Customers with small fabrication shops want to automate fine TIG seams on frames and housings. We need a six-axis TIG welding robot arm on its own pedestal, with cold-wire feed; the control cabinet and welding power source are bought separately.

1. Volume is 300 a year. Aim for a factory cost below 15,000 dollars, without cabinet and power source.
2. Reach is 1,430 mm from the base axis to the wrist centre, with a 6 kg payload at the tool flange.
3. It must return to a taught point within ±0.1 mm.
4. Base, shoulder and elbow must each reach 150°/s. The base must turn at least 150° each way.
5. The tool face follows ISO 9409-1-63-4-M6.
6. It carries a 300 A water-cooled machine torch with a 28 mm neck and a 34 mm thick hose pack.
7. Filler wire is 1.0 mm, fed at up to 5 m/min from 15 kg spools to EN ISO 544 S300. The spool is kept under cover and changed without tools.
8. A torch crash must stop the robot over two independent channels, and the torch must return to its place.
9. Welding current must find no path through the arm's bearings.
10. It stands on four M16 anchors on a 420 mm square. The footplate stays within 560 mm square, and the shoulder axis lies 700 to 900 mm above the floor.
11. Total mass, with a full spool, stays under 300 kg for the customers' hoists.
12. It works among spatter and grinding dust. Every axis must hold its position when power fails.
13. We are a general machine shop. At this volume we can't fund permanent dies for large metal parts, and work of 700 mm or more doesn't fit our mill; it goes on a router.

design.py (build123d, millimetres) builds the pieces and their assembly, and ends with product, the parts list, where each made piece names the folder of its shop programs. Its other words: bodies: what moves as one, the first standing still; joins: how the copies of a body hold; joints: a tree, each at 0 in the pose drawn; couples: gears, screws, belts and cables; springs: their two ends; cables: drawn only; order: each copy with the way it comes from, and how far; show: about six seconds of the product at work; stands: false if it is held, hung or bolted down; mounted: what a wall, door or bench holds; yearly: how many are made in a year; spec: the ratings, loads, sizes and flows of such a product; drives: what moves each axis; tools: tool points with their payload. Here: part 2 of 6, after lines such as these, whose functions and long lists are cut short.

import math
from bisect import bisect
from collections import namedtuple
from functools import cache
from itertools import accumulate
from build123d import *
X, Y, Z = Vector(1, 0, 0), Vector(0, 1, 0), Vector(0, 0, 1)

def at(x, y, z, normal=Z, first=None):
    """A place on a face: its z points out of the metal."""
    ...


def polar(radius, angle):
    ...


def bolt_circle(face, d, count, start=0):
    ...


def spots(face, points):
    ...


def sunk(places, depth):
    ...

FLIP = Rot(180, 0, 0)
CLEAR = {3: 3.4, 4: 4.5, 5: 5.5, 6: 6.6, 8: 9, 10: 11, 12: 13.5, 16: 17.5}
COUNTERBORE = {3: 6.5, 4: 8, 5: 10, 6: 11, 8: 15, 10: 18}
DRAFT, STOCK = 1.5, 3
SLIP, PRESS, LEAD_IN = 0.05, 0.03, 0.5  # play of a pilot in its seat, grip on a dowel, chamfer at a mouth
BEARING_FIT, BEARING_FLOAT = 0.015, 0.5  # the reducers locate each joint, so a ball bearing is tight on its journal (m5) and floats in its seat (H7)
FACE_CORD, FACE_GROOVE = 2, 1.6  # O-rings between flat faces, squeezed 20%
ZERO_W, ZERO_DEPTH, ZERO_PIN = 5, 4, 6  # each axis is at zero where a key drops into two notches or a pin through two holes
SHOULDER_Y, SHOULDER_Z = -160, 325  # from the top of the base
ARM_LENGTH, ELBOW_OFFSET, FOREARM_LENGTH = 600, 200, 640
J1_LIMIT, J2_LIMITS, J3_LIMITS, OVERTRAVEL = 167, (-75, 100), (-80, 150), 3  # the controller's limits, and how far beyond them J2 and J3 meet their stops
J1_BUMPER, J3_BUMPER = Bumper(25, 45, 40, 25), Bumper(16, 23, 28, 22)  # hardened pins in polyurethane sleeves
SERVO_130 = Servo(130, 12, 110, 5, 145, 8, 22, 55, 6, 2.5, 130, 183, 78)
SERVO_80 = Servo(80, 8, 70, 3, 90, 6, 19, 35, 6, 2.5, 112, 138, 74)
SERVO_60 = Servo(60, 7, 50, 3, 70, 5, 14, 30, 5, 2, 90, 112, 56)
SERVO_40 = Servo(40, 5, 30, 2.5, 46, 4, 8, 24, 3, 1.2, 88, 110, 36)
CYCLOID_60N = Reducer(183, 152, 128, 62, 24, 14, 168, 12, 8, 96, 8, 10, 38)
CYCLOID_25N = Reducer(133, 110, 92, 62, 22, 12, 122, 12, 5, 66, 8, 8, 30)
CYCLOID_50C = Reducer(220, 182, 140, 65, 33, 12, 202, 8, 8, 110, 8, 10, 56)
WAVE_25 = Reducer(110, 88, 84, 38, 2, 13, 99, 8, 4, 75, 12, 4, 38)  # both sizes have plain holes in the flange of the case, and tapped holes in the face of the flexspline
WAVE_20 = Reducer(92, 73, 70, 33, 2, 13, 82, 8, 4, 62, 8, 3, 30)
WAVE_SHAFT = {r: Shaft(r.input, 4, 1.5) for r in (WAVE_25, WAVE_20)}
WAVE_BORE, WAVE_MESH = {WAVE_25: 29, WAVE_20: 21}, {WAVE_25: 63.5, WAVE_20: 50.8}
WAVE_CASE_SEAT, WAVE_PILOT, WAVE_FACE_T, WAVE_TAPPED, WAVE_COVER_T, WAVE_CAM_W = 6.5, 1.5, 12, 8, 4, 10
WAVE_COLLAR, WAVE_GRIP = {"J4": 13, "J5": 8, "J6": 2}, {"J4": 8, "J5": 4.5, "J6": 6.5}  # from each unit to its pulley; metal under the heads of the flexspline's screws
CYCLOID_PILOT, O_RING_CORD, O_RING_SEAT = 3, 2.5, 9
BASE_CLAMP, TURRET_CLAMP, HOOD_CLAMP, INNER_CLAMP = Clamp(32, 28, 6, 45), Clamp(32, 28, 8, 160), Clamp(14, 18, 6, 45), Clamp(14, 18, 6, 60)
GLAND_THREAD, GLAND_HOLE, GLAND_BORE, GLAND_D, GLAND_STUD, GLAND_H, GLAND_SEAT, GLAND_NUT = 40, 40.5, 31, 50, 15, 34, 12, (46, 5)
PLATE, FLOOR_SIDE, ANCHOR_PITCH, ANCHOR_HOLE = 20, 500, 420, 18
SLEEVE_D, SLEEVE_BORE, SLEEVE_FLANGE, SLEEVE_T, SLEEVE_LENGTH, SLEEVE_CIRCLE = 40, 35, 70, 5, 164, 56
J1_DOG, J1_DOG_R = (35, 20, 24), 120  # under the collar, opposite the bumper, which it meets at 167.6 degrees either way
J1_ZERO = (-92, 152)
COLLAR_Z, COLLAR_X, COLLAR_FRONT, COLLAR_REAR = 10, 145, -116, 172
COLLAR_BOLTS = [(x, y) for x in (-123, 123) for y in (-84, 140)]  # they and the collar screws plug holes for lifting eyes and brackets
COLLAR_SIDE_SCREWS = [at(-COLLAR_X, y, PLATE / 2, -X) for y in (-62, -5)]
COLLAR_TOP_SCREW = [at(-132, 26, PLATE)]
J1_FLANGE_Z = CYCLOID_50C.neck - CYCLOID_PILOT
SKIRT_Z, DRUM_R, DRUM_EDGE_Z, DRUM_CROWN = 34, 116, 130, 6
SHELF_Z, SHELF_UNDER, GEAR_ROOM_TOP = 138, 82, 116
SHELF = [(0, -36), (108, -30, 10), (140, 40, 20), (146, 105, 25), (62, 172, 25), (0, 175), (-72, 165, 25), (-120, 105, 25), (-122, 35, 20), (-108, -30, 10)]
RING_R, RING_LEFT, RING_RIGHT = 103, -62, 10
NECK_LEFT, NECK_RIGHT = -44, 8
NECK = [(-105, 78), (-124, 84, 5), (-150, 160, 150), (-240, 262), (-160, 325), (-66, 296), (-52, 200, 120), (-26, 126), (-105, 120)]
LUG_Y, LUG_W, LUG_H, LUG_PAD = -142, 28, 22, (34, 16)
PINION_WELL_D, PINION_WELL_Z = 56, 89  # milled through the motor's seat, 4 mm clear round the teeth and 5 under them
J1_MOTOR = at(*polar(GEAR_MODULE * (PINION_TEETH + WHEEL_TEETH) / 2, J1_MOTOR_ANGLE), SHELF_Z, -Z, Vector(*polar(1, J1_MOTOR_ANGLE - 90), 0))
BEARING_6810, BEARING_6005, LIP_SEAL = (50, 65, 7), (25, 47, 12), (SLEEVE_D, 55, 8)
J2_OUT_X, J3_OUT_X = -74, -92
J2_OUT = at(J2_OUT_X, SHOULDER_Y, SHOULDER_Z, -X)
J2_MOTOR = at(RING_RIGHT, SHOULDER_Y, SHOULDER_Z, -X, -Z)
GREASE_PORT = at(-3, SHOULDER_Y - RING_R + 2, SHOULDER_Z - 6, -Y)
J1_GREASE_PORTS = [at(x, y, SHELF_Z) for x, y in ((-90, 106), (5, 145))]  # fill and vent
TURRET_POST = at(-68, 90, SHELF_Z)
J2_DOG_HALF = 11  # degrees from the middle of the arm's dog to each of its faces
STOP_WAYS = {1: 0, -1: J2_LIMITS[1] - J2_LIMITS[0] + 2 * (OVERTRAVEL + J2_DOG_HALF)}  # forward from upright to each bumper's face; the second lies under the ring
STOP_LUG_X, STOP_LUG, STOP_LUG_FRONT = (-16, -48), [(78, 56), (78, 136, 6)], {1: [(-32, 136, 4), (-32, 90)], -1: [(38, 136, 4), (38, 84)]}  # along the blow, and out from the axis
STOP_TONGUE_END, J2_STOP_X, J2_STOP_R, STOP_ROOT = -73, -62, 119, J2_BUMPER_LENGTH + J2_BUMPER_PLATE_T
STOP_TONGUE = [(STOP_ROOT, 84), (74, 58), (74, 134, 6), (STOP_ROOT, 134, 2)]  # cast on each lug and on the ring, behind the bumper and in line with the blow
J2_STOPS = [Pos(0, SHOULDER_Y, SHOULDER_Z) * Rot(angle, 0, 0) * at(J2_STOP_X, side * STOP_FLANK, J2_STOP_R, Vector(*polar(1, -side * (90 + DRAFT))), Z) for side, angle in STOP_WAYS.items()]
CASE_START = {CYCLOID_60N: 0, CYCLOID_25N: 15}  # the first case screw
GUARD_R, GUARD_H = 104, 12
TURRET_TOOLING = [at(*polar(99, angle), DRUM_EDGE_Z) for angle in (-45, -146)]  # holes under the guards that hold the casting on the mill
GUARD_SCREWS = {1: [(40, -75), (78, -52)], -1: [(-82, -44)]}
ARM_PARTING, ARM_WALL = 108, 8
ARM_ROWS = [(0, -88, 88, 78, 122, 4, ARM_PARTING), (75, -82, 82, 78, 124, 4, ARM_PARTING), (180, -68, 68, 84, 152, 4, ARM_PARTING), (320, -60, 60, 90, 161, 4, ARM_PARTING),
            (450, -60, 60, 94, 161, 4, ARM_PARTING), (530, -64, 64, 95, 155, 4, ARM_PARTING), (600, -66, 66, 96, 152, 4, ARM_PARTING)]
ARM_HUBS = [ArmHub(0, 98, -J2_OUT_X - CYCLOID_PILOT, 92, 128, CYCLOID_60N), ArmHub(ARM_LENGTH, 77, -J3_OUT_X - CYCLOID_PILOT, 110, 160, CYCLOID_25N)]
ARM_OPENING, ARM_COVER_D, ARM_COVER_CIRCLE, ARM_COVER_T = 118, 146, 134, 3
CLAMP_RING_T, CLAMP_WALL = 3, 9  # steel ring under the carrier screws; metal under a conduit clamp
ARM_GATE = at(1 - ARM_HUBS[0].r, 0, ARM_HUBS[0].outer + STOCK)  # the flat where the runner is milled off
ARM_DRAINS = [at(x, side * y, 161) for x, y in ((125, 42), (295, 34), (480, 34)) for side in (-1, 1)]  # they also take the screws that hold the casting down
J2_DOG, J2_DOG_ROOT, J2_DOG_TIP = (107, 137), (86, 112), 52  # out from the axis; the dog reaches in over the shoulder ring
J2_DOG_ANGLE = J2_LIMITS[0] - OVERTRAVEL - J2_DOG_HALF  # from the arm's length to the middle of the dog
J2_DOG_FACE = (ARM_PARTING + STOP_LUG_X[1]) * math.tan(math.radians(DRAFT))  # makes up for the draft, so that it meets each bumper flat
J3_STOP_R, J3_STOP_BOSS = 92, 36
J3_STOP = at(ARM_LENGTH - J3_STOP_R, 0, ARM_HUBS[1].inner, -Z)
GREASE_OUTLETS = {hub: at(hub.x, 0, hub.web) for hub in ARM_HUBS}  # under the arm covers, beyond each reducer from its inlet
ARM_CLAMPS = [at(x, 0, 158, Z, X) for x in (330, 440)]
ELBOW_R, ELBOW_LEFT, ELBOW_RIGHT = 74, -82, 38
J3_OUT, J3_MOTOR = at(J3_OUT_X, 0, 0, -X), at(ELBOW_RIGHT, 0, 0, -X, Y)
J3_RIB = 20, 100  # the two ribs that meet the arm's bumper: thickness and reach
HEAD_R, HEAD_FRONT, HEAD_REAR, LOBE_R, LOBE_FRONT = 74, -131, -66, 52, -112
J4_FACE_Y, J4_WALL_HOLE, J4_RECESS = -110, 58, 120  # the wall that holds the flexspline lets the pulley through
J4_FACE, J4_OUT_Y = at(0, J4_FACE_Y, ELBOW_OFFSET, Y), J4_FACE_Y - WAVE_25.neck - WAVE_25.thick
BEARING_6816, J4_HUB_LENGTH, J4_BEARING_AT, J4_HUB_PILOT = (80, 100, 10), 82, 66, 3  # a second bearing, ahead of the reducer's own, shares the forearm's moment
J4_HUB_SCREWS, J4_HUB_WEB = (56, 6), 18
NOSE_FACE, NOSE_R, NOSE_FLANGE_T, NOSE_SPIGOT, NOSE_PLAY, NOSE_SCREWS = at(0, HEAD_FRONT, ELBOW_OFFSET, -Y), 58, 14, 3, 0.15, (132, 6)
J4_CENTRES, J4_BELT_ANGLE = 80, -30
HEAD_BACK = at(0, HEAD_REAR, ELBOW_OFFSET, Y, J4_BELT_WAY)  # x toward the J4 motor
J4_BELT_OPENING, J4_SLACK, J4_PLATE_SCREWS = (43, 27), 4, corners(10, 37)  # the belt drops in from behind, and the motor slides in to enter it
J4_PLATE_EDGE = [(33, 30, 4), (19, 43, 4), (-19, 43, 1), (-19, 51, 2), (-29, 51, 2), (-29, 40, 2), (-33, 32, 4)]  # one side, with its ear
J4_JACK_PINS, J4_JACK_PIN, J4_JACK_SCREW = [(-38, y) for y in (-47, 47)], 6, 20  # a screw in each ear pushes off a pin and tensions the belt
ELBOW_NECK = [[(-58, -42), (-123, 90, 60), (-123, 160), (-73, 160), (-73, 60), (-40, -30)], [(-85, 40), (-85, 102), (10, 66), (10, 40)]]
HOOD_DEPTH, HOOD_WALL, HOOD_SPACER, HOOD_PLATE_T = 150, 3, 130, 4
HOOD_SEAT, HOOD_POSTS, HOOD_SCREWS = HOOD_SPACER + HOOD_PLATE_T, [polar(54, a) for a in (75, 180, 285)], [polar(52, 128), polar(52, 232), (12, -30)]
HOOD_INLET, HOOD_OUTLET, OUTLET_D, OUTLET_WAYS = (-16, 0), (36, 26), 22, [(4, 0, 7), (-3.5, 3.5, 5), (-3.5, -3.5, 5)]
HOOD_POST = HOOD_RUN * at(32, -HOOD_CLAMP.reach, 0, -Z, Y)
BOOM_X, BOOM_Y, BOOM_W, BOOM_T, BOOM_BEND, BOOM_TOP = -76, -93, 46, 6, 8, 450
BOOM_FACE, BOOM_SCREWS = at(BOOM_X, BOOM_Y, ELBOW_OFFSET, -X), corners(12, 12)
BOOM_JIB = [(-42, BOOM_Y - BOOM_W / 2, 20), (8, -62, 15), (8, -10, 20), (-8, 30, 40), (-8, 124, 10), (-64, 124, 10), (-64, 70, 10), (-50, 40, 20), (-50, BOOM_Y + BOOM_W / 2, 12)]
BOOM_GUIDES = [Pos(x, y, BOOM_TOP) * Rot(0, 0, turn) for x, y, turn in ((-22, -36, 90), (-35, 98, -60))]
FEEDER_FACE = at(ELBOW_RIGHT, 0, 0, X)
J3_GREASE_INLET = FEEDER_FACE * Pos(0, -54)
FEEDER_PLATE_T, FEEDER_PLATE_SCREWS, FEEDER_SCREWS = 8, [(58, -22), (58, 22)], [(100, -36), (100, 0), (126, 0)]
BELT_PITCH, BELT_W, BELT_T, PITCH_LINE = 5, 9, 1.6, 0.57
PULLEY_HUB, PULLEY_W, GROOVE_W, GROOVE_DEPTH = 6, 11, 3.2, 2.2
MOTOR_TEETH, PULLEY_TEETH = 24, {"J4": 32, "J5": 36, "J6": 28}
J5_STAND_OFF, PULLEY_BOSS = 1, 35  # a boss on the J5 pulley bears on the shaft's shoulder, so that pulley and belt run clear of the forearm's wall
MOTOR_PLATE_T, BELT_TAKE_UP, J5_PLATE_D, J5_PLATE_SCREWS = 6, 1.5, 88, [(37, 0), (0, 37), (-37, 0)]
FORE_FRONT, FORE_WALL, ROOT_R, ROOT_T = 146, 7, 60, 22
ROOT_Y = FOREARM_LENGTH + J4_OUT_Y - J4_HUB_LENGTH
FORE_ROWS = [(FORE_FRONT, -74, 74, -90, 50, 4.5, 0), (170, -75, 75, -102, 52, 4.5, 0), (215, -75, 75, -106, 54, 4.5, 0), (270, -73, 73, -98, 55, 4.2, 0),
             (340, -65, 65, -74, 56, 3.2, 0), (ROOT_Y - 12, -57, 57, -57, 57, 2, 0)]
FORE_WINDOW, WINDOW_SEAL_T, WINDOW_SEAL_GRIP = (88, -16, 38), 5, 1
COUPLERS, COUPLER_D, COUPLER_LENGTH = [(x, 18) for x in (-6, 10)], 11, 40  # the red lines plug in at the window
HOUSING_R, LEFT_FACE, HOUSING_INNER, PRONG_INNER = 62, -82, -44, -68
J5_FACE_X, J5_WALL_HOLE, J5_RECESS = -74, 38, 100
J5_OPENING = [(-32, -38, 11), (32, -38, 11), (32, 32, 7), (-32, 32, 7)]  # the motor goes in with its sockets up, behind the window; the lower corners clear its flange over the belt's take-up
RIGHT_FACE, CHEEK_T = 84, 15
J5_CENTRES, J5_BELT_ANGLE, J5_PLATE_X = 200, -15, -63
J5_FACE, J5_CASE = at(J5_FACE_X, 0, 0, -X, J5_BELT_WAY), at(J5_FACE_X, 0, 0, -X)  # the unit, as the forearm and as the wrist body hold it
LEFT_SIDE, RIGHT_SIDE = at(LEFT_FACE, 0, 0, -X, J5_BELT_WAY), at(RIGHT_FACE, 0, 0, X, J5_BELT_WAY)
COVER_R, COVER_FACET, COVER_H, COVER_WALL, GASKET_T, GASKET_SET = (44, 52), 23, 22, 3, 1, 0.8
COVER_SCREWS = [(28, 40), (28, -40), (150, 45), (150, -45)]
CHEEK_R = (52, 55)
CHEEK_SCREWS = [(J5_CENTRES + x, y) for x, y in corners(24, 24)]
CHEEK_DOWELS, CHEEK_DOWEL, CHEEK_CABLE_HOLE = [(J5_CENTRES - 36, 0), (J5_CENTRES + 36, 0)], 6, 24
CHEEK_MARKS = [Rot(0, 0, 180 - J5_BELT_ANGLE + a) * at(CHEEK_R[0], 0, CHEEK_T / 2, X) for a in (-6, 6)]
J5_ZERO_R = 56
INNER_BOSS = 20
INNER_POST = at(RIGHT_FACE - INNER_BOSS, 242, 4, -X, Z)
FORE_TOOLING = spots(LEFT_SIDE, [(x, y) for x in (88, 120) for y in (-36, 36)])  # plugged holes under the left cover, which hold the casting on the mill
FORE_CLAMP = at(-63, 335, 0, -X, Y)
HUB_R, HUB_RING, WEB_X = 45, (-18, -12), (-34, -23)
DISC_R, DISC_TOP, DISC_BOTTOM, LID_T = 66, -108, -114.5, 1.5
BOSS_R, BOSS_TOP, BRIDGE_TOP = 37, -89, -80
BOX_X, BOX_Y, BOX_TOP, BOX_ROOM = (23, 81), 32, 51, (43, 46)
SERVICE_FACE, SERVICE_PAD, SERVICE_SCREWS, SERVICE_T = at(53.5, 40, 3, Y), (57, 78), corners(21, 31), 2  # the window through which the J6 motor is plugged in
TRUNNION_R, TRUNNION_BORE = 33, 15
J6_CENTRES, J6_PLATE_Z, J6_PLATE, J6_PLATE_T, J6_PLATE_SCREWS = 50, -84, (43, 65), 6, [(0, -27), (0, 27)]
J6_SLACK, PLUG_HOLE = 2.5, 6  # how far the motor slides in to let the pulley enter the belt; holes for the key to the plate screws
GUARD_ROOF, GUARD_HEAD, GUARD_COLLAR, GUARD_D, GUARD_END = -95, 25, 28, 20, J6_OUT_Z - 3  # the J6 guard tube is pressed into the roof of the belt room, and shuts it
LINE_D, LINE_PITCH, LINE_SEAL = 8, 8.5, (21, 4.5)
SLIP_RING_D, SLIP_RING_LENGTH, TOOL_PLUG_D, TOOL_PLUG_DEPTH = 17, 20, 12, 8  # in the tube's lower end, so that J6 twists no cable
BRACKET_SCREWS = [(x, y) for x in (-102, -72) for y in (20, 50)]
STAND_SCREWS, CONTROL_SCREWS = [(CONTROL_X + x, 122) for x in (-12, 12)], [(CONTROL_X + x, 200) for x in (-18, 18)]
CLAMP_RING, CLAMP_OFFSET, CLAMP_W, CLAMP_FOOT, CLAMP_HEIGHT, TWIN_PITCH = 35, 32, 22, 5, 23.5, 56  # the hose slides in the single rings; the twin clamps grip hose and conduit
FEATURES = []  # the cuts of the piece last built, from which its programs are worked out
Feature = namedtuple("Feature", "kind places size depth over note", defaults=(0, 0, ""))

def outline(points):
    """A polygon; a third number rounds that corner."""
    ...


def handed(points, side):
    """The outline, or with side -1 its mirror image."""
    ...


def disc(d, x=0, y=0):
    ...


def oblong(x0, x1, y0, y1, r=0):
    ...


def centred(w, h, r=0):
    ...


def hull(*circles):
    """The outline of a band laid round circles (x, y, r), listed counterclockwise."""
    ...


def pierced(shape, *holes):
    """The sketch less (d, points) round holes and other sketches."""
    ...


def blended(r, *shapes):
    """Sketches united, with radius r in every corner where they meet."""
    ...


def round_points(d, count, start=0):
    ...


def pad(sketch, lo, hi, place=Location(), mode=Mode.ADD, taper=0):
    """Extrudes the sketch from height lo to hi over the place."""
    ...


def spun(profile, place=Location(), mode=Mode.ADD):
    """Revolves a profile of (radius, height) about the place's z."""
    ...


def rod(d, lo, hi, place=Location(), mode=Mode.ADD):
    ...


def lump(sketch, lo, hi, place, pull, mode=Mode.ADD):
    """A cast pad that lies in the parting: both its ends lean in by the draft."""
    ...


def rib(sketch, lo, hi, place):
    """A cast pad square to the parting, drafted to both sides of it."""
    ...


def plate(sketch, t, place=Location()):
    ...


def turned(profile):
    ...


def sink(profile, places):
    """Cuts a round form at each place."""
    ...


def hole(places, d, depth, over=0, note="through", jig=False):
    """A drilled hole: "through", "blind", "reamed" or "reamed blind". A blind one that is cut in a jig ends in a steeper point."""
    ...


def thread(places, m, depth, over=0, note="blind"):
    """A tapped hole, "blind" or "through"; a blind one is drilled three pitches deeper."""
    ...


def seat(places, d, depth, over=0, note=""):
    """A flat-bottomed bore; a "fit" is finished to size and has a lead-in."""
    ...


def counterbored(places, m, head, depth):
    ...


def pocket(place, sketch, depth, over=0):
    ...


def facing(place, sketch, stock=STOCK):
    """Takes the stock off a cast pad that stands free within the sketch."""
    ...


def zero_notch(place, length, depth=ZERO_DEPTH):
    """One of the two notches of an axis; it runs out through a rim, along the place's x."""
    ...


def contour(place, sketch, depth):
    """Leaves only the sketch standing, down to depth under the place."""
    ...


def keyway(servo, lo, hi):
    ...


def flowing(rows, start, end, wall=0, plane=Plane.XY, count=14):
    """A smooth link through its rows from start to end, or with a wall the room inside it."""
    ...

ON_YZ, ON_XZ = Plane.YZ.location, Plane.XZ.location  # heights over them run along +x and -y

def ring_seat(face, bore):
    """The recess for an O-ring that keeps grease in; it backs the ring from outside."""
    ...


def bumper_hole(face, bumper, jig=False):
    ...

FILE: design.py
def make_collar_plate():
    r = CYCLOID_50C
    with BuildPart() as part:
        plate(pierced(oblong(-COLLAR_X, COLLAR_X, COLLAR_FRONT, COLLAR_REAR, 8), disc(r.body + 1)), PLATE)
        hole(bolt_circle(at(0, 0, 0, -Z), r.case_circle, r.case_count, 22.5), CLEAR[r.case_screw], PLATE)
        thread(spots(at(0, 0, PLATE), COLLAR_BOLTS), 16, PLATE, note="through")
        thread(COLLAR_TOP_SCREW, 12, PLATE, note="through")
        thread(COLLAR_SIDE_SCREWS, 12, 18)
        hole([at(*J1_ZERO, PLATE)], ZERO_PIN, PLATE, note="reamed")
    return part.part


def make_stop_dog():
    w, t, h = J1_DOG
    with BuildPart() as part:
        pad(centred(w, t), 0, h)
    return part.part


@cache
def turret_casting():
    bottom, shelf_top, ring = SKIRT_Z - STOCK - 1, SHELF_Z + STOCK + 3, at(0, SHOULDER_Y, SHOULDER_Z, X)
    left, right, slope = RING_LEFT - 2, RING_RIGHT + 2, math.tan(math.radians(DRAFT))
    flange_r, body_r, pilot_r = CYCLOID_60N.flange / 2 - STOCK, CYCLOID_60N.body / 2 - STOCK, SERVO_130.pilot / 2 - STOCK
    ledge = J2_OUT_X + CYCLOID_60N.neck + CYCLOID_60N.thick - STOCK
    with BuildPart() as part:
        spun([(0, 0), (DRUM_R, 0), (DRUM_R, DRUM_EDGE_Z, 7), (0, DRUM_EDGE_Z + DRUM_CROWN)])
        lump(disc(400), bottom - 1, 400, Location(), X, Mode.INTERSECT)
        lump(outline(SHELF), SHELF_UNDER, shelf_top, Location(), X)
        lump(outline([(0, LUG_Y - 0.5), (LUG_W / 2, LUG_Y, 4), (LUG_W / 2 + 4, -105), (-LUG_W / 2 - 4, -105), (-LUG_W / 2, LUG_Y, 4)]), bottom, SKIRT_Z + LUG_H, Location(), X)
        lump(outline([(0, -DRUM_R - 3.5), (LUG_PAD[0] / 2, -DRUM_R - 3, 3), (LUG_PAD[0] / 2 + 1, -105), (-LUG_PAD[0] / 2 - 1, -105), (-LUG_PAD[0] / 2, -DRUM_R - 3, 3)]),
             SKIRT_Z + LUG_H - 4, SKIRT_Z + LUG_H + LUG_PAD[1], Location(), X)
        spun([(0, 100), (12, 100), (10.5, DRUM_R + 7, 3), (0, DRUM_R + 7)], at(0, 0, 48, -X))
        rib(outline(NECK), NECK_LEFT, NECK_RIGHT, ON_YZ)
        spun([(0, left), (RING_R + left * slope, left, 7), (RING_R, 0), (RING_R - right * slope, right, 7), (0, right)], ring)
        pad(handed(STOP_LUG + STOP_LUG_FRONT[1], 1), *STOP_LUG_X, ring, taper=DRAFT)
        rib(handed(STOP_LUG + STOP_LUG_FRONT[-1], -1), STOP_LUG_X[1], NECK_RIGHT - 2, ring * Rot(0, 0, STOP_WAYS[-1]))
        for side, angle in STOP_WAYS.items():
            pad(handed(STOP_TONGUE, side), STOP_LUG_X[1], STOP_TONGUE_END, ring * Rot(0, 0, angle), taper=DRAFT)
        spun([(0, left - 1), (flange_r, left - 1), (flange_r - 1, ledge, 3), (body_r, ledge, 3), (body_r - 1, -13, 4), (pilot_r, -13), (pilot_r - 0.5, 0), (pilot_r, right + 1), (0, right + 1)], ring, Mode.SUBTRACT)
        pad(outline([(-126, 150, 8), (-56, 150, 8), (-86, 224, 8), (-170, 212, 8)]), NECK_LEFT - 1, -10, ON_YZ, Mode.SUBTRACT, taper=4)
    return part.part


@cache
def turret_core():
    mouth, room = CYCLOID_50C.body / 2 - STOCK, DRUM_R - 12
    with BuildPart() as part:
        spun([(0, SKIRT_Z - 6), (mouth, SKIRT_Z - 6), (mouth, 68, 3), (room, 74, 6), (room, GEAR_ROOM_TOP, 6), (0, GEAR_ROOM_TOP)])
        pad(outline([(112, 10, 10), (131, 100, 15), (58, 160, 15), (-66, 153, 15), (-108, 100, 15), (-108, 10, 10)]), SHELF_UNDER + 9, GEAR_ROOM_TOP + 1)
        rod(38, 67, GEAR_ROOM_TOP - 5, Pos(J1_MOTOR.position.X, J1_MOTOR.position.Y, 0))
        for place in TURRET_TOOLING:
            rod(20, -DRUM_EDGE_Z / 2, 0, place, Mode.SUBTRACT)
    return part.part


def cycloid_seat(out, r, face):
    """The recess for the case's flange, its pilot bore and its tapped holes; face is the casting's, under the output."""
    ledge = out * Pos(0, 0, -r.neck - r.thick)
    seat([out * Pos(0, 0, -face)], r.flange + 1, r.neck + r.thick - face)
    seat([ledge], r.body + SLIP, r.length - r.neck - r.thick + 2, note="fit")
    thread(bolt_circle(ledge, r.case_circle, r.case_count, CASE_START[r]), r.case_screw, 2 * r.case_screw + 2)


def servo_seat(motor, servo, depth):
    face = motor * FLIP
    seat([face], servo.pilot + SLIP, depth, note="fit")
    thread(bolt_circle(face, servo.circle, 4, 45), servo.screw, 12)


def make_turret():
    r, under, ceiling, top = CYCLOID_50C, at(0, 0, SKIRT_Z, -Z), at(0, 0, GEAR_ROOM_TOP, -Z), at(0, 0, SHELF_Z)
    recess, ring = J1_FLANGE_Z + r.thick - SKIRT_Z, at(RING_LEFT, SHOULDER_Y, SHOULDER_Z, -X)
    with BuildPart() as part:
        add(turret_casting())
        add(turret_core(), mode=Mode.SUBTRACT)
        hole(TURRET_TOOLING, 8, DRUM_EDGE_Z - SKIRT_Z + STOCK + 1, 2)
        facing(under, oblong(-DRUM_R - 1, DRUM_R + 1, -DRUM_R - 1, 1 - LUG_Y), STOCK + 3)
        seat([under], r.flange + 0.5, recess)
        seat(sunk([under], recess), r.body + SLIP, 30, note="fit")
        thread(bolt_circle(under * Pos(0, 0, -recess), r.case_circle, r.case_count, 22.5), r.case_screw, 16)
        seat([ceiling], BEARING_6810[1] + BEARING_FIT, BEARING_6810[2] + BEARING_FLOAT, note="fit")
        seat(sunk([ceiling], BEARING_6810[2] + BEARING_FLOAT), LIP_SEAL[1], LIP_SEAL[2], note="fit")
        seat(sunk([ceiling], BEARING_6810[2] + BEARING_FLOAT + LIP_SEAL[2]), SLEEVE_D + 4, 14)
        pocket(top, oblong(-150, 170, -24, 200, 12), 0, STOCK + 4)
        servo_seat(J1_MOTOR, SERVO_130, SHELF_Z - GEAR_ROOM_TOP + 0.5)
        seat(sunk([J1_MOTOR * FLIP], SHELF_Z - PINION_WELL_Z - STOCK), PINION_WELL_D, STOCK)
        thread([*spots(top, BRACKET_SCREWS + STAND_SCREWS), TURRET_POST], 8, 12)
        thread(J1_GREASE_PORTS, 8, SHELF_Z - GEAR_ROOM_TOP, note="through")
        pocket(ring, disc(2 * RING_R - 6), 0, RING_LEFT - STOP_TONGUE_END + 1)
        thread(J2_STOPS, 5, 9, 1)
        zero_notch(ring * Pos(RING_R - 9, 0, 0), 14)
        cycloid_seat(J2_OUT, CYCLOID_60N, RING_LEFT - J2_OUT_X)
        facing(J2_MOTOR * FLIP, disc(2 * RING_R), 2)
        servo_seat(J2_MOTOR, SERVO_130, 21)
        seat([GREASE_PORT * Pos(0, 0, 3)], 16, 3)
        thread([GREASE_PORT], 8, 12)
        hole([GREASE_PORT], 5, 48)
        for side in GUARD_SCREWS:
            thread(spots(at(0, 0, DRUM_EDGE_Z), GUARD_SCREWS[side]), 4, 7, 3)
    return part.part


def turret_guard(side):
    """Keeps spatter out of the corner beside the turret's neck."""
    edge = NECK_RIGHT + 2 if side > 0 else NECK_LEFT - 2
    crown = lambda radius: DRUM_EDGE_Z + DRUM_CROWN * (1 - radius / DRUM_R)
    with BuildPart() as part:
        spun([(30, crown(30)), (GUARD_R, crown(GUARD_R)), (GUARD_R - 1, DRUM_EDGE_Z + GUARD_H, 5), (30, DRUM_EDGE_Z + GUARD_H)])
        pad(oblong(edge, side * 150, -150, -38), 100, 200, mode=Mode.INTERSECT)
        counterbored(spots(at(0, 0, DRUM_EDGE_Z + GUARD_H), GUARD_SCREWS[side]), 4, 5, GUARD_H)
    return part.part


def make_right_guard():
    return turret_guard(1)


def make_left_guard():
    return turret_guard(-1)


# ======== Lower arm ========


@cache
def arm_casting():
    slope = math.tan(math.radians(DRAFT))
    with BuildPart() as part:
        add(flowing(ARM_ROWS, 0, ARM_LENGTH))
        for hub in ARM_HUBS:
            lo, hi = hub.inner - STOCK, hub.outer + STOCK
            spun([(0, lo), (hub.r - (ARM_PARTING - lo) * slope, lo, 6), (hub.r, ARM_PARTING), (hub.r - (hi - ARM_PARTING) * slope, hi, 6), (0, hi)], Pos(hub.x, 0, 0))
        dog = Rot(0, 0, J2_DOG_ANGLE) * Pos(0, 0, ARM_PARTING)
        for radii, off, tip, back in ((J2_DOG, J2_DOG_FACE, J2_DOG_TIP, 8), (J2_DOG_ROOT, 0, ARM_HUBS[0].inner + 2, 6)):
            flanks = [(Rot(0, 0, side * J2_DOG_HALF) * Pos(r, side * off)).position for side in (-1, 1) for r in radii[::-side]]
            rib(outline([(p.X, p.Y, 3) for p in flanks]), tip - ARM_PARTING, back, dog)
        pad(disc(J3_STOP_BOSS + 1), J3_STOP.position.Z - ARM_PARTING, STOCK - 1, J3_STOP, taper=DRAFT)
    return part.part


@cache
def arm_core():
    with BuildPart() as part:
        add(flowing(ARM_ROWS, 72, ARM_LENGTH - 52, ARM_WALL))
        for hub in ARM_HUBS:
            floor, roof, r = hub.web + 2, hub.outer - 13, hub.r - 11
            spun([(0, floor), (r, floor, 5), (r, roof, 4), (ARM_OPENING / 2, roof + 1), (ARM_OPENING / 2, hub.outer + STOCK + 1), (0, hub.outer + STOCK + 1)], Pos(hub.x, 0, 0))
        for place in ARM_CLAMPS:
            rod(18, -CLAMP_WALL, 5, place, Mode.SUBTRACT)
        rod(J3_STOP_BOSS - 4, -J3_BUMPER.deep - 9, 0, J3_STOP, Mode.SUBTRACT)
    return part.part


def make_lower_arm():
    with BuildPart() as part:
        add(arm_casting())
        add(arm_core(), mode=Mode.SUBTRACT)
        for hub in ARM_HUBS:
            r, inner, outer, web = hub.reducer, at(hub.x, 0, hub.inner, -Z), at(hub.x, 0, hub.outer), at(hub.x, 0, hub.web)
            pocket(inner, hull((0, 0, hub.r + 3), (-J3_STOP_R, 0, J3_STOP_BOSS / 2 + 3)) if hub.x else disc(2 * hub.r + 6), 0, STOCK + 1)
            zero_notch(at(hub.x, hub.r - 11, hub.inner, -Z, Y), 15)
            seat([inner], r.out + SLIP, CYCLOID_PILOT, note="fit")
            ring_seat(inner * Pos(0, 0, -CYCLOID_PILOT), r.input + 6)
            pocket(outer, disc(min(2 * hub.r + 4, 164)), 0, STOCK + 5)
            seat([web * Pos(0, 0, 2)], r.out_circle + COUNTERBORE[r.out_screw] + 1, 2)
            hole(bolt_circle(web, r.out_circle, r.out_count, 22.5), CLEAR[r.out_screw], hub.web - hub.inner - CYCLOID_PILOT)
            thread(bolt_circle(outer, ARM_COVER_CIRCLE, 4, 45), 5, 8)
            thread([GREASE_OUTLETS[hub]], 8, hub.web - hub.inner - CYCLOID_PILOT - FACE_GROOVE, note="through")
        bumper_hole(J3_STOP, J3_BUMPER, jig=True)
        pocket(ARM_GATE, oblong(-26, 0, -34, 34, 11), 38)
        hole(ARM_DRAINS, CLEAR[6], 83, 1)
        for place in ARM_CLAMPS:
            pocket(place, oblong(-13, 13, -CLAMP_OFFSET - 20, CLAMP_OFFSET + 20, 8), 0, 5)
            thread([place], 6, CLAMP_WALL, note="through")
    return part.part


def carrier_ring(r):
    """Spreads the carrier screws' preload over the aluminium web."""
    band = COUNTERBORE[r.out_screw]
    with BuildPart() as part:
        plate(pierced(disc(r.out_circle + band), disc(r.out_circle - band), (CLEAR[r.out_screw], round_points(r.out_circle, r.out_count, 22.5))), CLAMP_RING_T)
    return part.part


def make_j2_carrier_ring():
    return carrier_ring(CYCLOID_60N)


def make_j3_carrier_ring():
    return carrier_ring(CYCLOID_25N)


def make_arm_cover():
    with BuildPart() as part:
        plate(pierced(disc(ARM_COVER_D), (CLEAR[5], round_points(ARM_COVER_CIRCLE, 4, 45))), ARM_COVER_T)
    return part.part


# ======== Elbow, J3 and J4 ========


def head_outline(less=0):
    return hull((0, 0, HEAD_R - less), (J4_CENTRES, 0, LOBE_R - less))


def head_pad(more=0):
    """The head's outline, filled in toward the neck so that it draws from the sand."""
    return hull((0, 0, HEAD_R + more), (J4_CENTRES, 0, LOBE_R + more), (*polar(84, 90 + J4_BELT_ANGLE), 10 + more))


@cache
def elbow_casting():
    left, right, slope = ELBOW_LEFT - STOCK, ELBOW_RIGHT + STOCK, math.tan(math.radians(DRAFT))
    with BuildPart() as part:
        spun([(0, left), (ELBOW_R + left * slope, left, 6), (ELBOW_R, 0), (ELBOW_R - right * slope, right, 6), (0, right)], ON_YZ)
        for points in ELBOW_NECK:
            rib(outline(points), -50, ELBOW_RIGHT - 4, ON_YZ)
        for side, limit in zip((-1, 1), J3_LIMITS):
            clear = math.degrees(math.asin((J3_RIB[0] / 2 - 2 + J3_BUMPER.sleeve / 2) / J3_STOP_R))
            rib(oblong(ELBOW_R - 10, J3_RIB[1], -J3_RIB[0] / 2, J3_RIB[0] / 2, 4), ELBOW_LEFT + 3, 6, ON_YZ * Rot(0, 0, 270 + limit + side * (OVERTRAVEL + clear)))
        lump(disc(2 * HEAD_R), HEAD_FRONT - HEAD_REAR - STOCK - 1, LOBE_FRONT - HEAD_REAR + 8, HEAD_BACK, X)
        lump(head_pad(), LOBE_FRONT - HEAD_REAR, STOCK + 2, HEAD_BACK, X)
        pad(centred(BOOM_W, BOOM_W, 5), -20, STOCK, BOOM_FACE, taper=DRAFT)
        window = outline([(-80, 34, 6), (-110, 99, 4), (-84, 99, 6), (-54, 68, 5)])
        pad(window, -51, -8, ON_YZ, Mode.SUBTRACT, taper=3)
        pad(window, ELBOW_RIGHT - 3, 8, ON_YZ, Mode.SUBTRACT, taper=3)
    return part.part

@cache
def elbow_core():
    r = CYCLOID_25N
    ledge, mouth, body, pilot = J3_OUT_X + r.neck + r.thick - STOCK, r.flange / 2 - STOCK, r.body / 2 - STOCK, SERVO_80.pilot / 2 - STOCK
    left, right = ELBOW_LEFT - STOCK - 1, ELBOW_RIGHT + STOCK + 1
    with BuildPart() as part:
        spun([(0, left), (mouth, left), (mouth, ledge), (body, ledge), (body, -32), (ELBOW_R - 11, -24, 6), (ELBOW_R - 11, 16, 6), (pilot, 16), (pilot, right), (0, right)], ON_YZ)
        recess, neck, room = (d / 2 - STOCK for d in (J4_RECESS, J4_WALL_HOLE, WAVE_25.body))
        front, wall, rear = HEAD_FRONT - J4_FACE_Y - STOCK - 2, (-WAVE_PILOT - STOCK, WAVE_GRIP["J4"] + 2), HEAD_REAR - J4_FACE_Y + STOCK + 3
        spun([(0, front), (recess, front), (recess, wall[0], 3), (neck, wall[0]), (neck, wall[1]), (room, wall[1]), (room, rear), (0, rear)], J4_FACE)
        pad(hull((0, 0, 46), (J4_CENTRES, 0, 40)), -34, -10, HEAD_BACK)
        for place in spots(HEAD_BACK * Pos(J4_CENTRES, 0, 0), J4_PLATE_SCREWS):
            rod(12, -35, 0, place, Mode.SUBTRACT)
    return part.part


def wave_case_seat(unit, r, past):
    """The pilot bore and the tapped holes behind the flange of a strain-wave unit's case."""
    ledge = unit * Pos(0, 0, -r.neck - r.thick)
    seat([ledge], r.body + SLIP, r.length - r.neck - r.thick + past, note="fit")
    thread(case_screws(ledge, r), r.case_screw, 9)


def flexspline_seat(unit, r, mouth, recess, bore, wall):
    """The wall that holds a flexspline, mouth deep in a housing: room for the turning case, the pilot, and a bore for the shaft."""
    face = unit * FLIP
    seat(sunk([face], -mouth), recess, mouth - WAVE_PILOT, note="fit")
    seat(sunk([face], -WAVE_PILOT), r.out + SLIP, WAVE_PILOT, note="fit")
    seat([face], bore, wall + 0.5)


def make_elbow_housing():
    motor = HEAD_BACK * Pos(J4_CENTRES, 0, 0)
    with BuildPart() as part:
        add(elbow_casting())
        add(elbow_core(), mode=Mode.SUBTRACT)
        facing(at(ELBOW_LEFT, 0, 0, -X), disc(2 * ELBOW_R))
        zero_notch(at(ELBOW_LEFT, ELBOW_R - 11, 0, -X), 15)
        cycloid_seat(J3_OUT, CYCLOID_25N, ELBOW_LEFT - J3_OUT_X)
        facing(FEEDER_FACE, disc(2 * ELBOW_R))
        servo_seat(J3_MOTOR, SERVO_80, 23)
        thread(spots(FEEDER_FACE, FEEDER_PLATE_SCREWS), 6, 13)
        thread([J3_GREASE_INLET], 8, 23, note="through")
        facing(BOOM_FACE, centred(BOOM_W + 4, BOOM_W + 4))
        thread(spots(BOOM_FACE, BOOM_SCREWS), 6, 14)
        facing(NOSE_FACE, disc(2 * HEAD_R + 2), STOCK + 1)
        thread(bolt_circle(NOSE_FACE, *NOSE_SCREWS), 6, 13)
        flexspline_seat(J4_FACE, WAVE_25, J4_FACE_Y - HEAD_FRONT, J4_RECESS + SLIP, J4_WALL_HOLE, WAVE_GRIP["J4"])
        pocket(HEAD_BACK, head_pad(3), 0, STOCK + 3)
        seat([HEAD_BACK], WAVE_25.body, HEAD_REAR - J4_FACE_Y - WAVE_GRIP["J4"])
        hole(output_screws(J4_FACE * Pos(0, 0, WAVE_GRIP["J4"]), WAVE_25), CLEAR[WAVE_25.out_screw], WAVE_GRIP["J4"])
        pocket(HEAD_BACK, hull((0, 0, J4_BELT_OPENING[0]), (J4_CENTRES, 0, J4_BELT_OPENING[1])), 12)
        thread(spots(motor, J4_PLATE_SCREWS), 4, 10)
        hole(spots(motor, J4_JACK_PINS), J4_JACK_PIN - PRESS, 6, note="reamed blind")
        thread(spots(HEAD_BACK, HOOD_POSTS), 6, 12)
    return part.part


HUB_STEPS = [(WAVE_25.flange / 2, 14), (WAVE_25.body / 2 + 6.5, 30)]  # radius and end of the J4 hub's rim and of its cup
HUB_FLOOR = WAVE_25.length - WAVE_25.neck - WAVE_25.thick


def make_j4_nose():
    """Carries the second bearing of J4, which centres it within the play of its pilot before it is screwed down. Origin on the elbow's face."""
    pilot, bore, race, ahead = (J4_RECESS - NOSE_PLAY) / 2, BEARING_6816[1] / 2 - 2, (BEARING_6816[1] + BEARING_FIT) / 2, HEAD_FRONT - J4_OUT_Y
    floor = ahead + J4_BEARING_AT - BEARING_FLOAT
    end = floor + BEARING_6816[2] + 3 * BEARING_FLOAT
    (rim, rim_end), (cup, cup_end) = [(r + 1.5, ahead + z + 1.5) for r, z in HUB_STEPS]
    with BuildPart() as part:
        turned([(rim, -NOSE_SPIGOT), (pilot - LEAD_IN, -NOSE_SPIGOT), (pilot, LEAD_IN - NOSE_SPIGOT), (pilot, 0), (HEAD_R - 0.5, 0), (HEAD_R, 0.5), (HEAD_R, NOSE_FLANGE_T - 1), (HEAD_R - 1, NOSE_FLANGE_T),
                (NOSE_R + 1, NOSE_FLANGE_T), (NOSE_R, NOSE_FLANGE_T + 1), (NOSE_R, end - 1), (NOSE_R - 1, end),
                (race + LEAD_IN, end), (race, end - LEAD_IN), (race, floor), (bore, floor), (bore, cup_end), (cup, cup_end), (cup, rim_end), (rim, rim_end)])
        hole(bolt_circle(at(0, 0, NOSE_FLANGE_T), *NOSE_SCREWS), CLEAR[6], NOSE_FLANGE_T)
        zero_notch(at(0, NOSE_R - 5, end, Z, Y), 10)
    return part.part


def make_j4_hub():
    """Joins the reducer's turning case to the forearm, and is the second bearing's journal. Origin on the case's flange."""
    r, end, floor = WAVE_25, J4_HUB_LENGTH, HUB_FLOOR + 0.5
    bore, guard, pilot, journal = (WAVE_BORE[r] - 1) / 2, (WAVE_BORE[r] + GUARD_FLANGE + 0.2) / 2, (r.body + SLIP) / 2, (BEARING_6816[0] + BEARING_FIT) / 2
    ((rim, rim_end), (cup, cup_end)), shoulder, recess = HUB_STEPS, BEARING_6816[0] / 2 + 3, HUB_FLOOR + GUARD_FLANGE_T
    with BuildPart() as part:
        turned([(pilot + LEAD_IN, 0), (rim, 0), (rim, rim_end), (cup, rim_end), (cup, cup_end), (shoulder + 3, cup_end), (shoulder, cup_end + 3), (shoulder, J4_BEARING_AT), (journal, J4_BEARING_AT),
                (journal, end - LEAD_IN), (journal - LEAD_IN, end), (bore + 1, end), (bore, end - 1), (bore, recess), (guard, recess), (guard, floor), (pilot, floor), (pilot, LEAD_IN)])
        thread(case_screws(at(0, 0, 0, -Z), r), r.case_screw, 9)
        counterbored(bolt_circle(at(0, 0, floor, -Z), *J4_HUB_SCREWS), 8, end - floor - J4_HUB_WEB, end - floor)
    return part.part


def hood_skin(less):
    """The hood's outside, or with less its inside: a drafted cup with a well for each screw."""
    floor = HOOD_SEAT + HOOD_WALL - less
    with BuildPart() as part:
        pad(head_outline(less), 0, HOOD_DEPTH - less, taper=1)
        fillet(part.edges().group_by(Axis.Z)[-1], 14 - less)
        sink([(0, floor), (4.5 + less, floor, 0.5 + less), (5 + less, HOOD_DEPTH + 1), (0, HOOD_DEPTH + 1)], spots(Location(), HOOD_SCREWS))
    return part.part


def make_elbow_hood():
    with BuildPart() as part:
        add(hood_skin(0))
        add(hood_skin(HOOD_WALL), mode=Mode.SUBTRACT)
        top = at(0, 0, HOOD_DEPTH)
        hole(spots(at(0, 0, HOOD_SEAT + HOOD_WALL), HOOD_SCREWS), CLEAR[4], HOOD_WALL)
        hole(spots(top, [HOOD_INLET]), GLAND_D + 1, HOOD_WALL)
        hole(spots(top, [HOOD_OUTLET]), OUTLET_D, HOOD_WALL)
    return part.part


def make_hood_plate():
    """Stands on three posts, takes the pull of the conduit and the twist of the forearm's cables, and carries the hood."""
    rim = hull((*HOOD_POSTS[0], 9), (*HOOD_SCREWS[0], 8), (*HOOD_POSTS[1], 9), (*HOOD_SCREWS[1], 8), (*HOOD_POSTS[2], 9))
    with BuildPart() as part:
        plate(pierced(rim, (CLEAR[6], HOOD_POSTS), (GLAND_HOLE, [HOOD_INLET])), HOOD_PLATE_T)
        thread([Pos(0, 0, -HOOD_SPACER) * HOOD_POST], HOOD_CLAMP.screw, HOOD_PLATE_T, note="through")
        thread(spots(at(0, 0, HOOD_PLATE_T), HOOD_SCREWS), 4, HOOD_PLATE_T, note="through")
    return part.part


def make_feeder_plate():
    with BuildPart() as part:
        pad(oblong(44, 144, -50, 38), 0, FEEDER_PLATE_T)
        top = at(0, 0, FEEDER_PLATE_T)
        contour(top, outline([(46, -36, 5), (88, -48, 10), (142, -48, 8), (142, 12, 8), (72, 36, 10), (46, 36, 5)]), FEEDER_PLATE_T)
        hole(spots(top, FEEDER_PLATE_SCREWS + FEEDER_SCREWS), CLEAR[6], FEEDER_PLATE_T)
    return part.part


def make_hose_boom():
    """A mast on the elbow, bent over into a jib for the two guides of the hose pack."""
    t, r, half = BOOM_T, BOOM_BEND, BOOM_W / 2
    side = [(BOOM_X, ELBOW_OFFSET - half), (BOOM_X, BOOM_TOP - t, r), (BOOM_X + r + 1, BOOM_TOP - t), (BOOM_X + r + 1, BOOM_TOP), (BOOM_X - t, BOOM_TOP, r + t), (BOOM_X - t, ELBOW_OFFSET - half)]
    with BuildPart() as part:
        pad(outline(side), -BOOM_Y - half, half - BOOM_Y, ON_XZ)
        pad(outline([(BOOM_X + r, BOOM_Y - half), *BOOM_JIB, (BOOM_X + r, BOOM_Y + half)]), BOOM_TOP - t, BOOM_TOP)
        hole(spots(BOOM_FACE * Pos(0, 0, t), BOOM_SCREWS), CLEAR[6], t)
        thread([guide * Pos(0, CLAMP_OFFSET / 2) for guide in BOOM_GUIDES], 6, t, note="through")
    return part.part


def motor_plate(shape, screws, slack):
    """Carries a 60 frame motor, and slides along x on its slots."""
    slots = [hull((x - BELT_TAKE_UP, y, CLEAR[4] / 2), (x + slack, y, CLEAR[4] / 2)) for x, y in screws]
    plate(pierced(shape, disc(SERVO_60.pilot + 0.3), *slots), MOTOR_PLATE_T)
    thread(bolt_circle(at(0, 0, MOTOR_PLATE_T), SERVO_60.circle, 4, 45), SERVO_60.screw, MOTOR_PLATE_T, note="through")


def make_j4_motor_plate():
    outer, inner = J4_PLATE_EDGE[3][0], J4_PLATE_EDGE[4][0]
    with BuildPart() as part:
        motor_plate(outline([*J4_PLATE_EDGE, *[(x, -y, r) for x, y, r in J4_PLATE_EDGE[::-1]]]), J4_PLATE_SCREWS, J4_SLACK)
        thread([at(outer, y, MOTOR_PLATE_T / 2, X) for _, y in J4_JACK_PINS], 3, outer - inner, note="through")
    return part.part


def make_j5_motor_plate():
    with BuildPart() as part:
        motor_plate(disc(J5_PLATE_D), J5_PLATE_SCREWS, BELT_TAKE_UP)
    return part.part


def pulley_radius(teeth):
    return round(teeth * BELT_PITCH / math.tau - PITCH_LINE, 2)


def pulley(teeth, shaft, boss=0):
    """Keyed HTD 5M pulley; its hub guides the belt and takes the set screw over the key, and its end is bevelled to enter the belt."""
    rim, hub, top, inner = pulley_radius(teeth), pulley_radius(teeth) + 2, PULLEY_HUB + PULLEY_W, (shaft.shaft + 0.03) / 2
    foot, end = rim - GROOVE_DEPTH + GROOVE_W / 2, top + boss
    step = [(PULLEY_BOSS / 2, top), (PULLEY_BOSS / 2, end)] if boss else []
    with BuildPart() as part:
        turned([(inner + LEAD_IN, 0), (hub, 0), (hub, PULLEY_HUB), (rim, PULLEY_HUB), (rim, top - 1), (rim - 1, top), *step, (inner + LEAD_IN, end), (inner, end - LEAD_IN), (inner, LEAD_IN)])
        FEATURES.append(Feature("grooves", [Pos(0, 0, top)], (teeth, foot, rim), PULLEY_W))
        with BuildSketch(Plane.XY.offset(PULLEY_HUB)), PolarLocations(foot + 2, teeth):
            SlotCenterToCenter(4, GROOVE_W)
        extrude(amount=PULLEY_W, mode=Mode.SUBTRACT)
        keyway(shaft, 0, end)
        thread([at(hub, 0, PULLEY_HUB / 2, X)], 3, hub - inner + 0.2, note="through")
    return part.part


def make_motor_pulley():
    return pulley(MOTOR_TEETH, SERVO_60)


def make_j6_motor_pulley():
    return pulley(MOTOR_TEETH, SERVO_40)


def make_j4_pulley():
    return pulley(PULLEY_TEETH["J4"], WAVE_SHAFT[WAVE_25])


def make_j5_pulley():
    return pulley(PULLEY_TEETH["J5"], WAVE_SHAFT[WAVE_20], J5_STAND_OFF)


def make_j6_pulley():
    return pulley(PULLEY_TEETH["J6"], WAVE_SHAFT[WAVE_20])


GUARD_FLANGE, GUARD_FLANGE_T = 6, 2


def make_j4_guard_tube():
    """Turns with the forearm, and keeps the cables off the fast hollow shaft."""
    r, length = WAVE_25, WAVE_25.length + WAVE_COLLAR["J4"] + PULLEY_HUB + PULLEY_W + 4
    outer, inner, flange = WAVE_BORE[r] / 2 - 0.6, WAVE_BORE[r] / 2 - 2.1, (WAVE_BORE[r] + GUARD_FLANGE) / 2
    with BuildPart() as part:
        turned([(inner, -length), (outer - 0.4, -length), (outer, 0.8 - length), (outer, 0), (flange, 0), (flange, GUARD_FLANGE_T), (inner + 1, GUARD_FLANGE_T), (inner, 1)])
    return part.part


def make_j6_guard_tube():
    """Stands still in the hollow shaft, with the seal of the red lines in its head and the slip ring in its foot."""
    outer, inner, head, collar, mouth, top = GUARD_D / 2, SLIP_RING_D / 2, GUARD_HEAD / 2 + 0.04, GUARD_COLLAR / 2, LINE_SEAL[0] / 2, BOSS_TOP + 2
    with BuildPart() as part:
        turned([(inner, GUARD_END), (outer - 0.4, GUARD_END), (outer, GUARD_END + 0.8), (outer, GUARD_ROOF - 0.5), (collar, GUARD_ROOF - 0.5), (collar, GUARD_ROOF + 1), (head, GUARD_ROOF + 1),
                (head, top - LEAD_IN), (head - LEAD_IN, top), (mouth + LEAD_IN, top), (mouth, top - LEAD_IN), (mouth, top - LINE_SEAL[1]), (inner, top - LINE_SEAL[1])])
    return part.part


def case_screws(face, r):
    return bolt_circle(face, r.case_circle, r.case_count, 180 / r.case_count)


def output_screws(face, r):
    return bolt_circle(face, r.out_circle, r.out_count, 180 / r.out_count)


# ======== Forearm and J5 ========

J5_MOTOR_YZ = polar(J5_CENTRES, J5_BELT_ANGLE)
ALONG_FOREARM = Plane((0, 0, 0), x_dir=Y, z_dir=Z)


def window_outline(more=0):
    w, lo, hi = FORE_WINDOW[0] + 2 * more, FORE_WINDOW[1] - more, FORE_WINDOW[2] + more
    return outline([(-w / 2, 0), (1 - w / 2, lo, 10), (w / 2 - 1, lo, 10), (w / 2, 0), (w / 2 - 2, hi, 14), (2 - w / 2, hi, 14)])


@cache
def forearm_casting():
    left = LEFT_FACE - STOCK - 1
    with BuildPart() as part:
        add(flowing(FORE_ROWS, FORE_FRONT, FORE_ROWS[-1][0], plane=ALONG_FOREARM))
        lump(centred(400, 400), -700, -FORE_FRONT - 0.5, ON_XZ, Z, Mode.INTERSECT)
        lump(disc(2 * ROOT_R), -ROOT_Y - J4_HUB_PILOT - STOCK - 1, ROOT_T - ROOT_Y, ON_XZ, Z)
        lump(hull((0, 0, HOUSING_R - 3), (*J5_MOTOR_YZ, 57), (243, 0, 26)), left, PRONG_INNER + 0.5, ON_YZ, Z)
        lump(hull((*J5_MOTOR_YZ, 55), (241, 0, 24), (160, 0, 24)), left + 4, -47, ON_YZ, Z)
        lump(hull((*J5_MOTOR_YZ, 45), (228, 0, 22), (167, 0, 24)), 47, RIGHT_FACE + STOCK + 1, ON_YZ, Z)
        lump(disc(2 * HOUSING_R), left - 0.5, HOUSING_INNER + STOCK, ON_YZ, Z)
        rib(oblong(-77, -53, -HOUSING_R - 8, -40, 3), -11, 14, Location())
    return part.part


@cache
def forearm_core():
    with BuildPart() as part:
        add(flowing(FORE_ROWS, FORE_FRONT + FORE_WALL + 2, ROOT_Y - ROOT_T + 1, FORE_WALL, ALONG_FOREARM))
        pad(disc(100, *J5_MOTOR_YZ), -90, J5_PLATE_X + 11, ON_YZ, Mode.SUBTRACT)
        pad(disc(88, *J5_MOTOR_YZ), RIGHT_FACE - INNER_BOSS, 90, ON_YZ, Mode.SUBTRACT)
        rod(18, -INNER_BOSS, 0, INNER_POST, Mode.SUBTRACT)
        rod(18, -CLAMP_WALL, 5, FORE_CLAMP * Pos(0, CLAMP_OFFSET / 2, 0), Mode.SUBTRACT)
        pad(window_outline(), -FORE_FRONT - 20, 2 - FORE_FRONT, ON_XZ)
        rod(WAVE_BORE[WAVE_25] - 5, -ROOT_Y - J4_HUB_PILOT - STOCK - 2, ROOT_T - ROOT_Y + 5, ON_XZ)
    return part.part


def make_forearm():
    root, motor = at(0, ROOT_Y, 0, Y), LEFT_SIDE * Pos(J5_CENTRES, 0, 0)
    plate_floor = motor * Pos(0, 0, LEFT_FACE - J5_PLATE_X)
    with BuildPart() as part:
        add(forearm_casting())
        add(forearm_core(), mode=Mode.SUBTRACT)
        facing(LEFT_SIDE, oblong(-72, 275, -110, 110), STOCK + 2)
        seat([motor], J5_PLATE_D + 4, J5_PLATE_X - LEFT_FACE)
        pocket(plate_floor, outline(J5_OPENING), 12)
        thread(spots(plate_floor, J5_PLATE_SCREWS), 4, 7)
        thread(spots(LEFT_SIDE, COVER_SCREWS), 4, 8)
        hole(FORE_TOOLING, PLUG_HOLE, PRONG_INNER - LEFT_FACE + 2)
        facing(at(HOUSING_INNER, 0, 0, X), disc(2 * HOUSING_R))
        wall = J5_FACE_X - LEFT_FACE
        flexspline_seat(J5_FACE, WAVE_20, HOUSING_INNER - J5_FACE_X, J5_RECESS, J5_WALL_HOLE, wall)
        counterbored(output_screws(LEFT_SIDE, WAVE_20), WAVE_20.out_screw, wall - WAVE_GRIP["J5"], wall)
        hole([at(HOUSING_INNER, -J5_ZERO_R, 0, X)], ZERO_PIN, 8, note="reamed blind")
        facing(RIGHT_SIDE, oblong(120, 260, -100, 100), STOCK + 1)
        thread(spots(RIGHT_SIDE, CHEEK_SCREWS), 6, 13)
        hole(spots(RIGHT_SIDE, CHEEK_DOWELS), CHEEK_DOWEL - PRESS, 10, note="reamed blind")
        seat([RIGHT_SIDE * Pos(J5_CENTRES, 0, 0)], CHEEK_CABLE_HOLE, 21)
        hole(sunk([INNER_POST * FLIP], -INNER_BOSS), CLEAR[INNER_CLAMP.screw], INNER_BOSS)
        facing(root * Pos(0, 0, J4_HUB_PILOT), disc(2 * ROOT_R), STOCK + 1)
        seat(sunk([root], -J4_HUB_PILOT), BEARING_6816[0] + SLIP, J4_HUB_PILOT, note="fit")
        thread(bolt_circle(root, *J4_HUB_SCREWS), 8, 14)
        seat([root], WAVE_BORE[WAVE_25] - 1, ROOT_T)
        zero_notch(at(0, ROOT_Y + J4_HUB_PILOT, NOSE_R - 5, Y, Z), 16)
        pocket(FORE_CLAMP, oblong(-13, 13, -CLAMP_OFFSET - 20, CLAMP_OFFSET + 20, 8), 0, 6)
        thread([FORE_CLAMP * Pos(0, CLAMP_OFFSET / 2, 0)], 6, CLAMP_WALL, note="through")
    return part.part


def make_window_seal():
    """Shuts the forearm against spatter, and holds the couplers of the two red lines. It pulls out for the J5 motor's plugs."""
    with BuildPart() as part:
        plate(pierced(window_outline(WINDOW_SEAL_GRIP), (COUPLER_D - 0.6, COUPLERS)), WINDOW_SEAL_T)
    return part.part


def make_wrist_cheek():
    under, top, depth = at(0, 0, 0, -Z), at(0, 0, CHEEK_T), BEARING_6005[2] + BEARING_FLOAT
    with BuildPart() as part:
        pad(oblong(-CHEEK_R[0] - 2, J5_CENTRES + CHEEK_R[1] + 2, -CHEEK_R[1] - 2, CHEEK_R[1] + 2), 0, CHEEK_T)
        contour(under, hull((0, 0, CHEEK_R[0]), (J5_CENTRES, 0, CHEEK_R[1])), CHEEK_T)
        seat([under], BEARING_6005[1] + BEARING_FIT, depth, note="fit")
        seat(sunk([under], depth), 38, CHEEK_T - depth)
        seat([under * Pos(J5_CENTRES, 0, 0)], CHEEK_CABLE_HOLE, CHEEK_T)
        hole(spots(under, CHEEK_DOWELS), CHEEK_DOWEL + 0.03, CHEEK_T, note="reamed")
        pocket(top, hull((52, 0, 18), (150, 0, 24)), 9)
        counterbored(spots(top, CHEEK_SCREWS), 6, 6.5, CHEEK_T)
        thread(spots(top, COVER_SCREWS), 4, 9)
        hole(CHEEK_MARKS, 3, 4, note="blind", jig=True)
    return part.part


def cover_outline():
    """Round behind, and in three facets in front."""
    front, rear = COVER_R
    high = lambda x: front + (rear - front) * x / J5_CENTRES
    side = [(J5_CENTRES + rear, high(J5_CENTRES + rear), rear - 1), (COVER_FACET - front, high(COVER_FACET - front), 4), (-front, front - COVER_FACET, 4)]
    return outline([*side, *[(x, -y, r) for x, y, r in side[::-1]]])


def cover_room():
    with BuildSketch() as room:
        add(hull((0, 0, COVER_R[0] - COVER_WALL - 2), (J5_CENTRES, 0, COVER_R[1] - COVER_WALL - 2)))
        smooth = list(room.vertices())
        with Locations(*COVER_SCREWS):
            Circle(6, mode=Mode.SUBTRACT)
        fillet([v for v in room.vertices() if all(v.distance_to(w) > 1e-4 for w in smooth)], 6.5)
    return room.sketch


def make_wrist_cover():
    under, top = at(0, 0, 0, -Z), at(0, 0, COVER_H + 4)
    with BuildPart() as part:
        pad(oblong(-COVER_R[0] - 2, J5_CENTRES + COVER_R[1] + 2, -COVER_R[1] - 2, COVER_R[1] + 2), 0, COVER_H + 4)
        contour(under, cover_outline(), COVER_H + 4)
        pocket(under, cover_room(), COVER_H - COVER_WALL)
        pocket(under, oblong(-COVER_R[0] - 12, 2 - COVER_R[0], -5, 5, 3.5), 5)  # to lever it off its gasket
        contour(top, disc(30), 4)
        FEATURES.append(Feature("bevel", sunk([top], 4), cover_outline(), 2))
        chamfer(part.faces().filter_by(Plane.XY).group_by(Axis.Z)[-2][0].outer_wire().edges(), 2)
        counterbored(spots(at(0, 0, COVER_H), COVER_SCREWS), 4, 9, COVER_H)
    return part.part


def make_cover_gasket():
    with BuildPart() as part:
        plate(pierced(cover_outline(), cover_room(), (CLEAR[4], COVER_SCREWS)), GASKET_T)
    return part.part


# ======== Wrist body and J6 ========


def deck_outline():
    return blended(6, disc(2 * DISC_R), oblong(10, BOX_X[1], -BOSS_R, BOSS_R, 6))


@cache
def wrist_casting():
    bottom, journal_end = DISC_BOTTOM - STOCK - 1, RIGHT_FACE + BEARING_6005[2]
    x0, x1 = BOX_X
    with BuildPart() as part:
        lump(disc(2 * DISC_R), bottom, DISC_TOP + 1, Location(), Y)
        lump(disc(2 * BOSS_R), bottom + 1, BOSS_TOP, Location(), Y)
        lump(outline([(x0 - 3, 0), (x0 - 2, -BOSS_R, 4), (x1 - 1, -BOSS_R, 6), (x1, 0), (x1 - 1, BOSS_R, 6), (x0 - 2, BOSS_R, 4)]), bottom + 0.5, BRIDGE_TOP, Location(), Y)
        lump(outline([(x0, 0), (x0 + 1, -BOX_Y, 4), (x1 - 14, -BOX_Y, 6), (x1 - 1.5, -14, 8), (x1 - 1, 0), (x1 - 1.5, 14, 8), (x1 - 14, BOX_Y, 6), (x0 + 1, BOX_Y, 4)]), BRIDGE_TOP - 5, BOX_TOP, Location(), Y)
        lump(outline([(-40, 0), (-52, DISC_TOP - 3), (52, DISC_TOP - 3), (40, 0)]), WEB_X[0] - 1, WEB_X[1] + 1, ON_YZ, Y)
        lump(disc(J5_RECESS - 6), J5_FACE_X + WAVE_20.neck + WAVE_20.thick - STOCK - 1, HOUSING_INNER, ON_YZ, Y)
        lump(disc(2 * HUB_R), HOUSING_INNER - 4, WEB_X[1] - 1, ON_YZ, Y)
        lump(disc(2 * HUB_R - 10), WEB_X[0], HUB_RING[1] - 2, ON_YZ, Y)
        lump(disc(2 * HUB_R - 2), *HUB_RING, ON_YZ, Y)
        pad(centred(*SERVICE_PAD, 7), -SERVICE_FACE.position.Y, STOCK, SERVICE_FACE, taper=DRAFT)
        lump(disc(2 * TRUNNION_R), x1 - 22, RIGHT_FACE + 1, ON_YZ, Y)
        lump(disc(BEARING_6005[0] + 2 * STOCK + 2), x1 - 5, journal_end + 2, ON_YZ, Y)
    return part.part


def motor_room():
    """The J6 motor's way into the box, with its slack."""
    x, y = BOX_ROOM[0] / 2, BOX_ROOM[1] / 2
    return Pos(J6_CENTRES, 0) * oblong(-SERVO_40.frame / 2 - J6_SLACK, x, -y, y, 6)


@cache
def wrist_core():
    with BuildPart() as part:
        pad(motor_room(), DISC_BOTTOM - STOCK - 2, BOX_TOP - 7)
        rod(TRUNNION_BORE - 3, J6_CENTRES, RIGHT_FACE + BEARING_6005[2] + 3, ON_YZ)
    return part.part
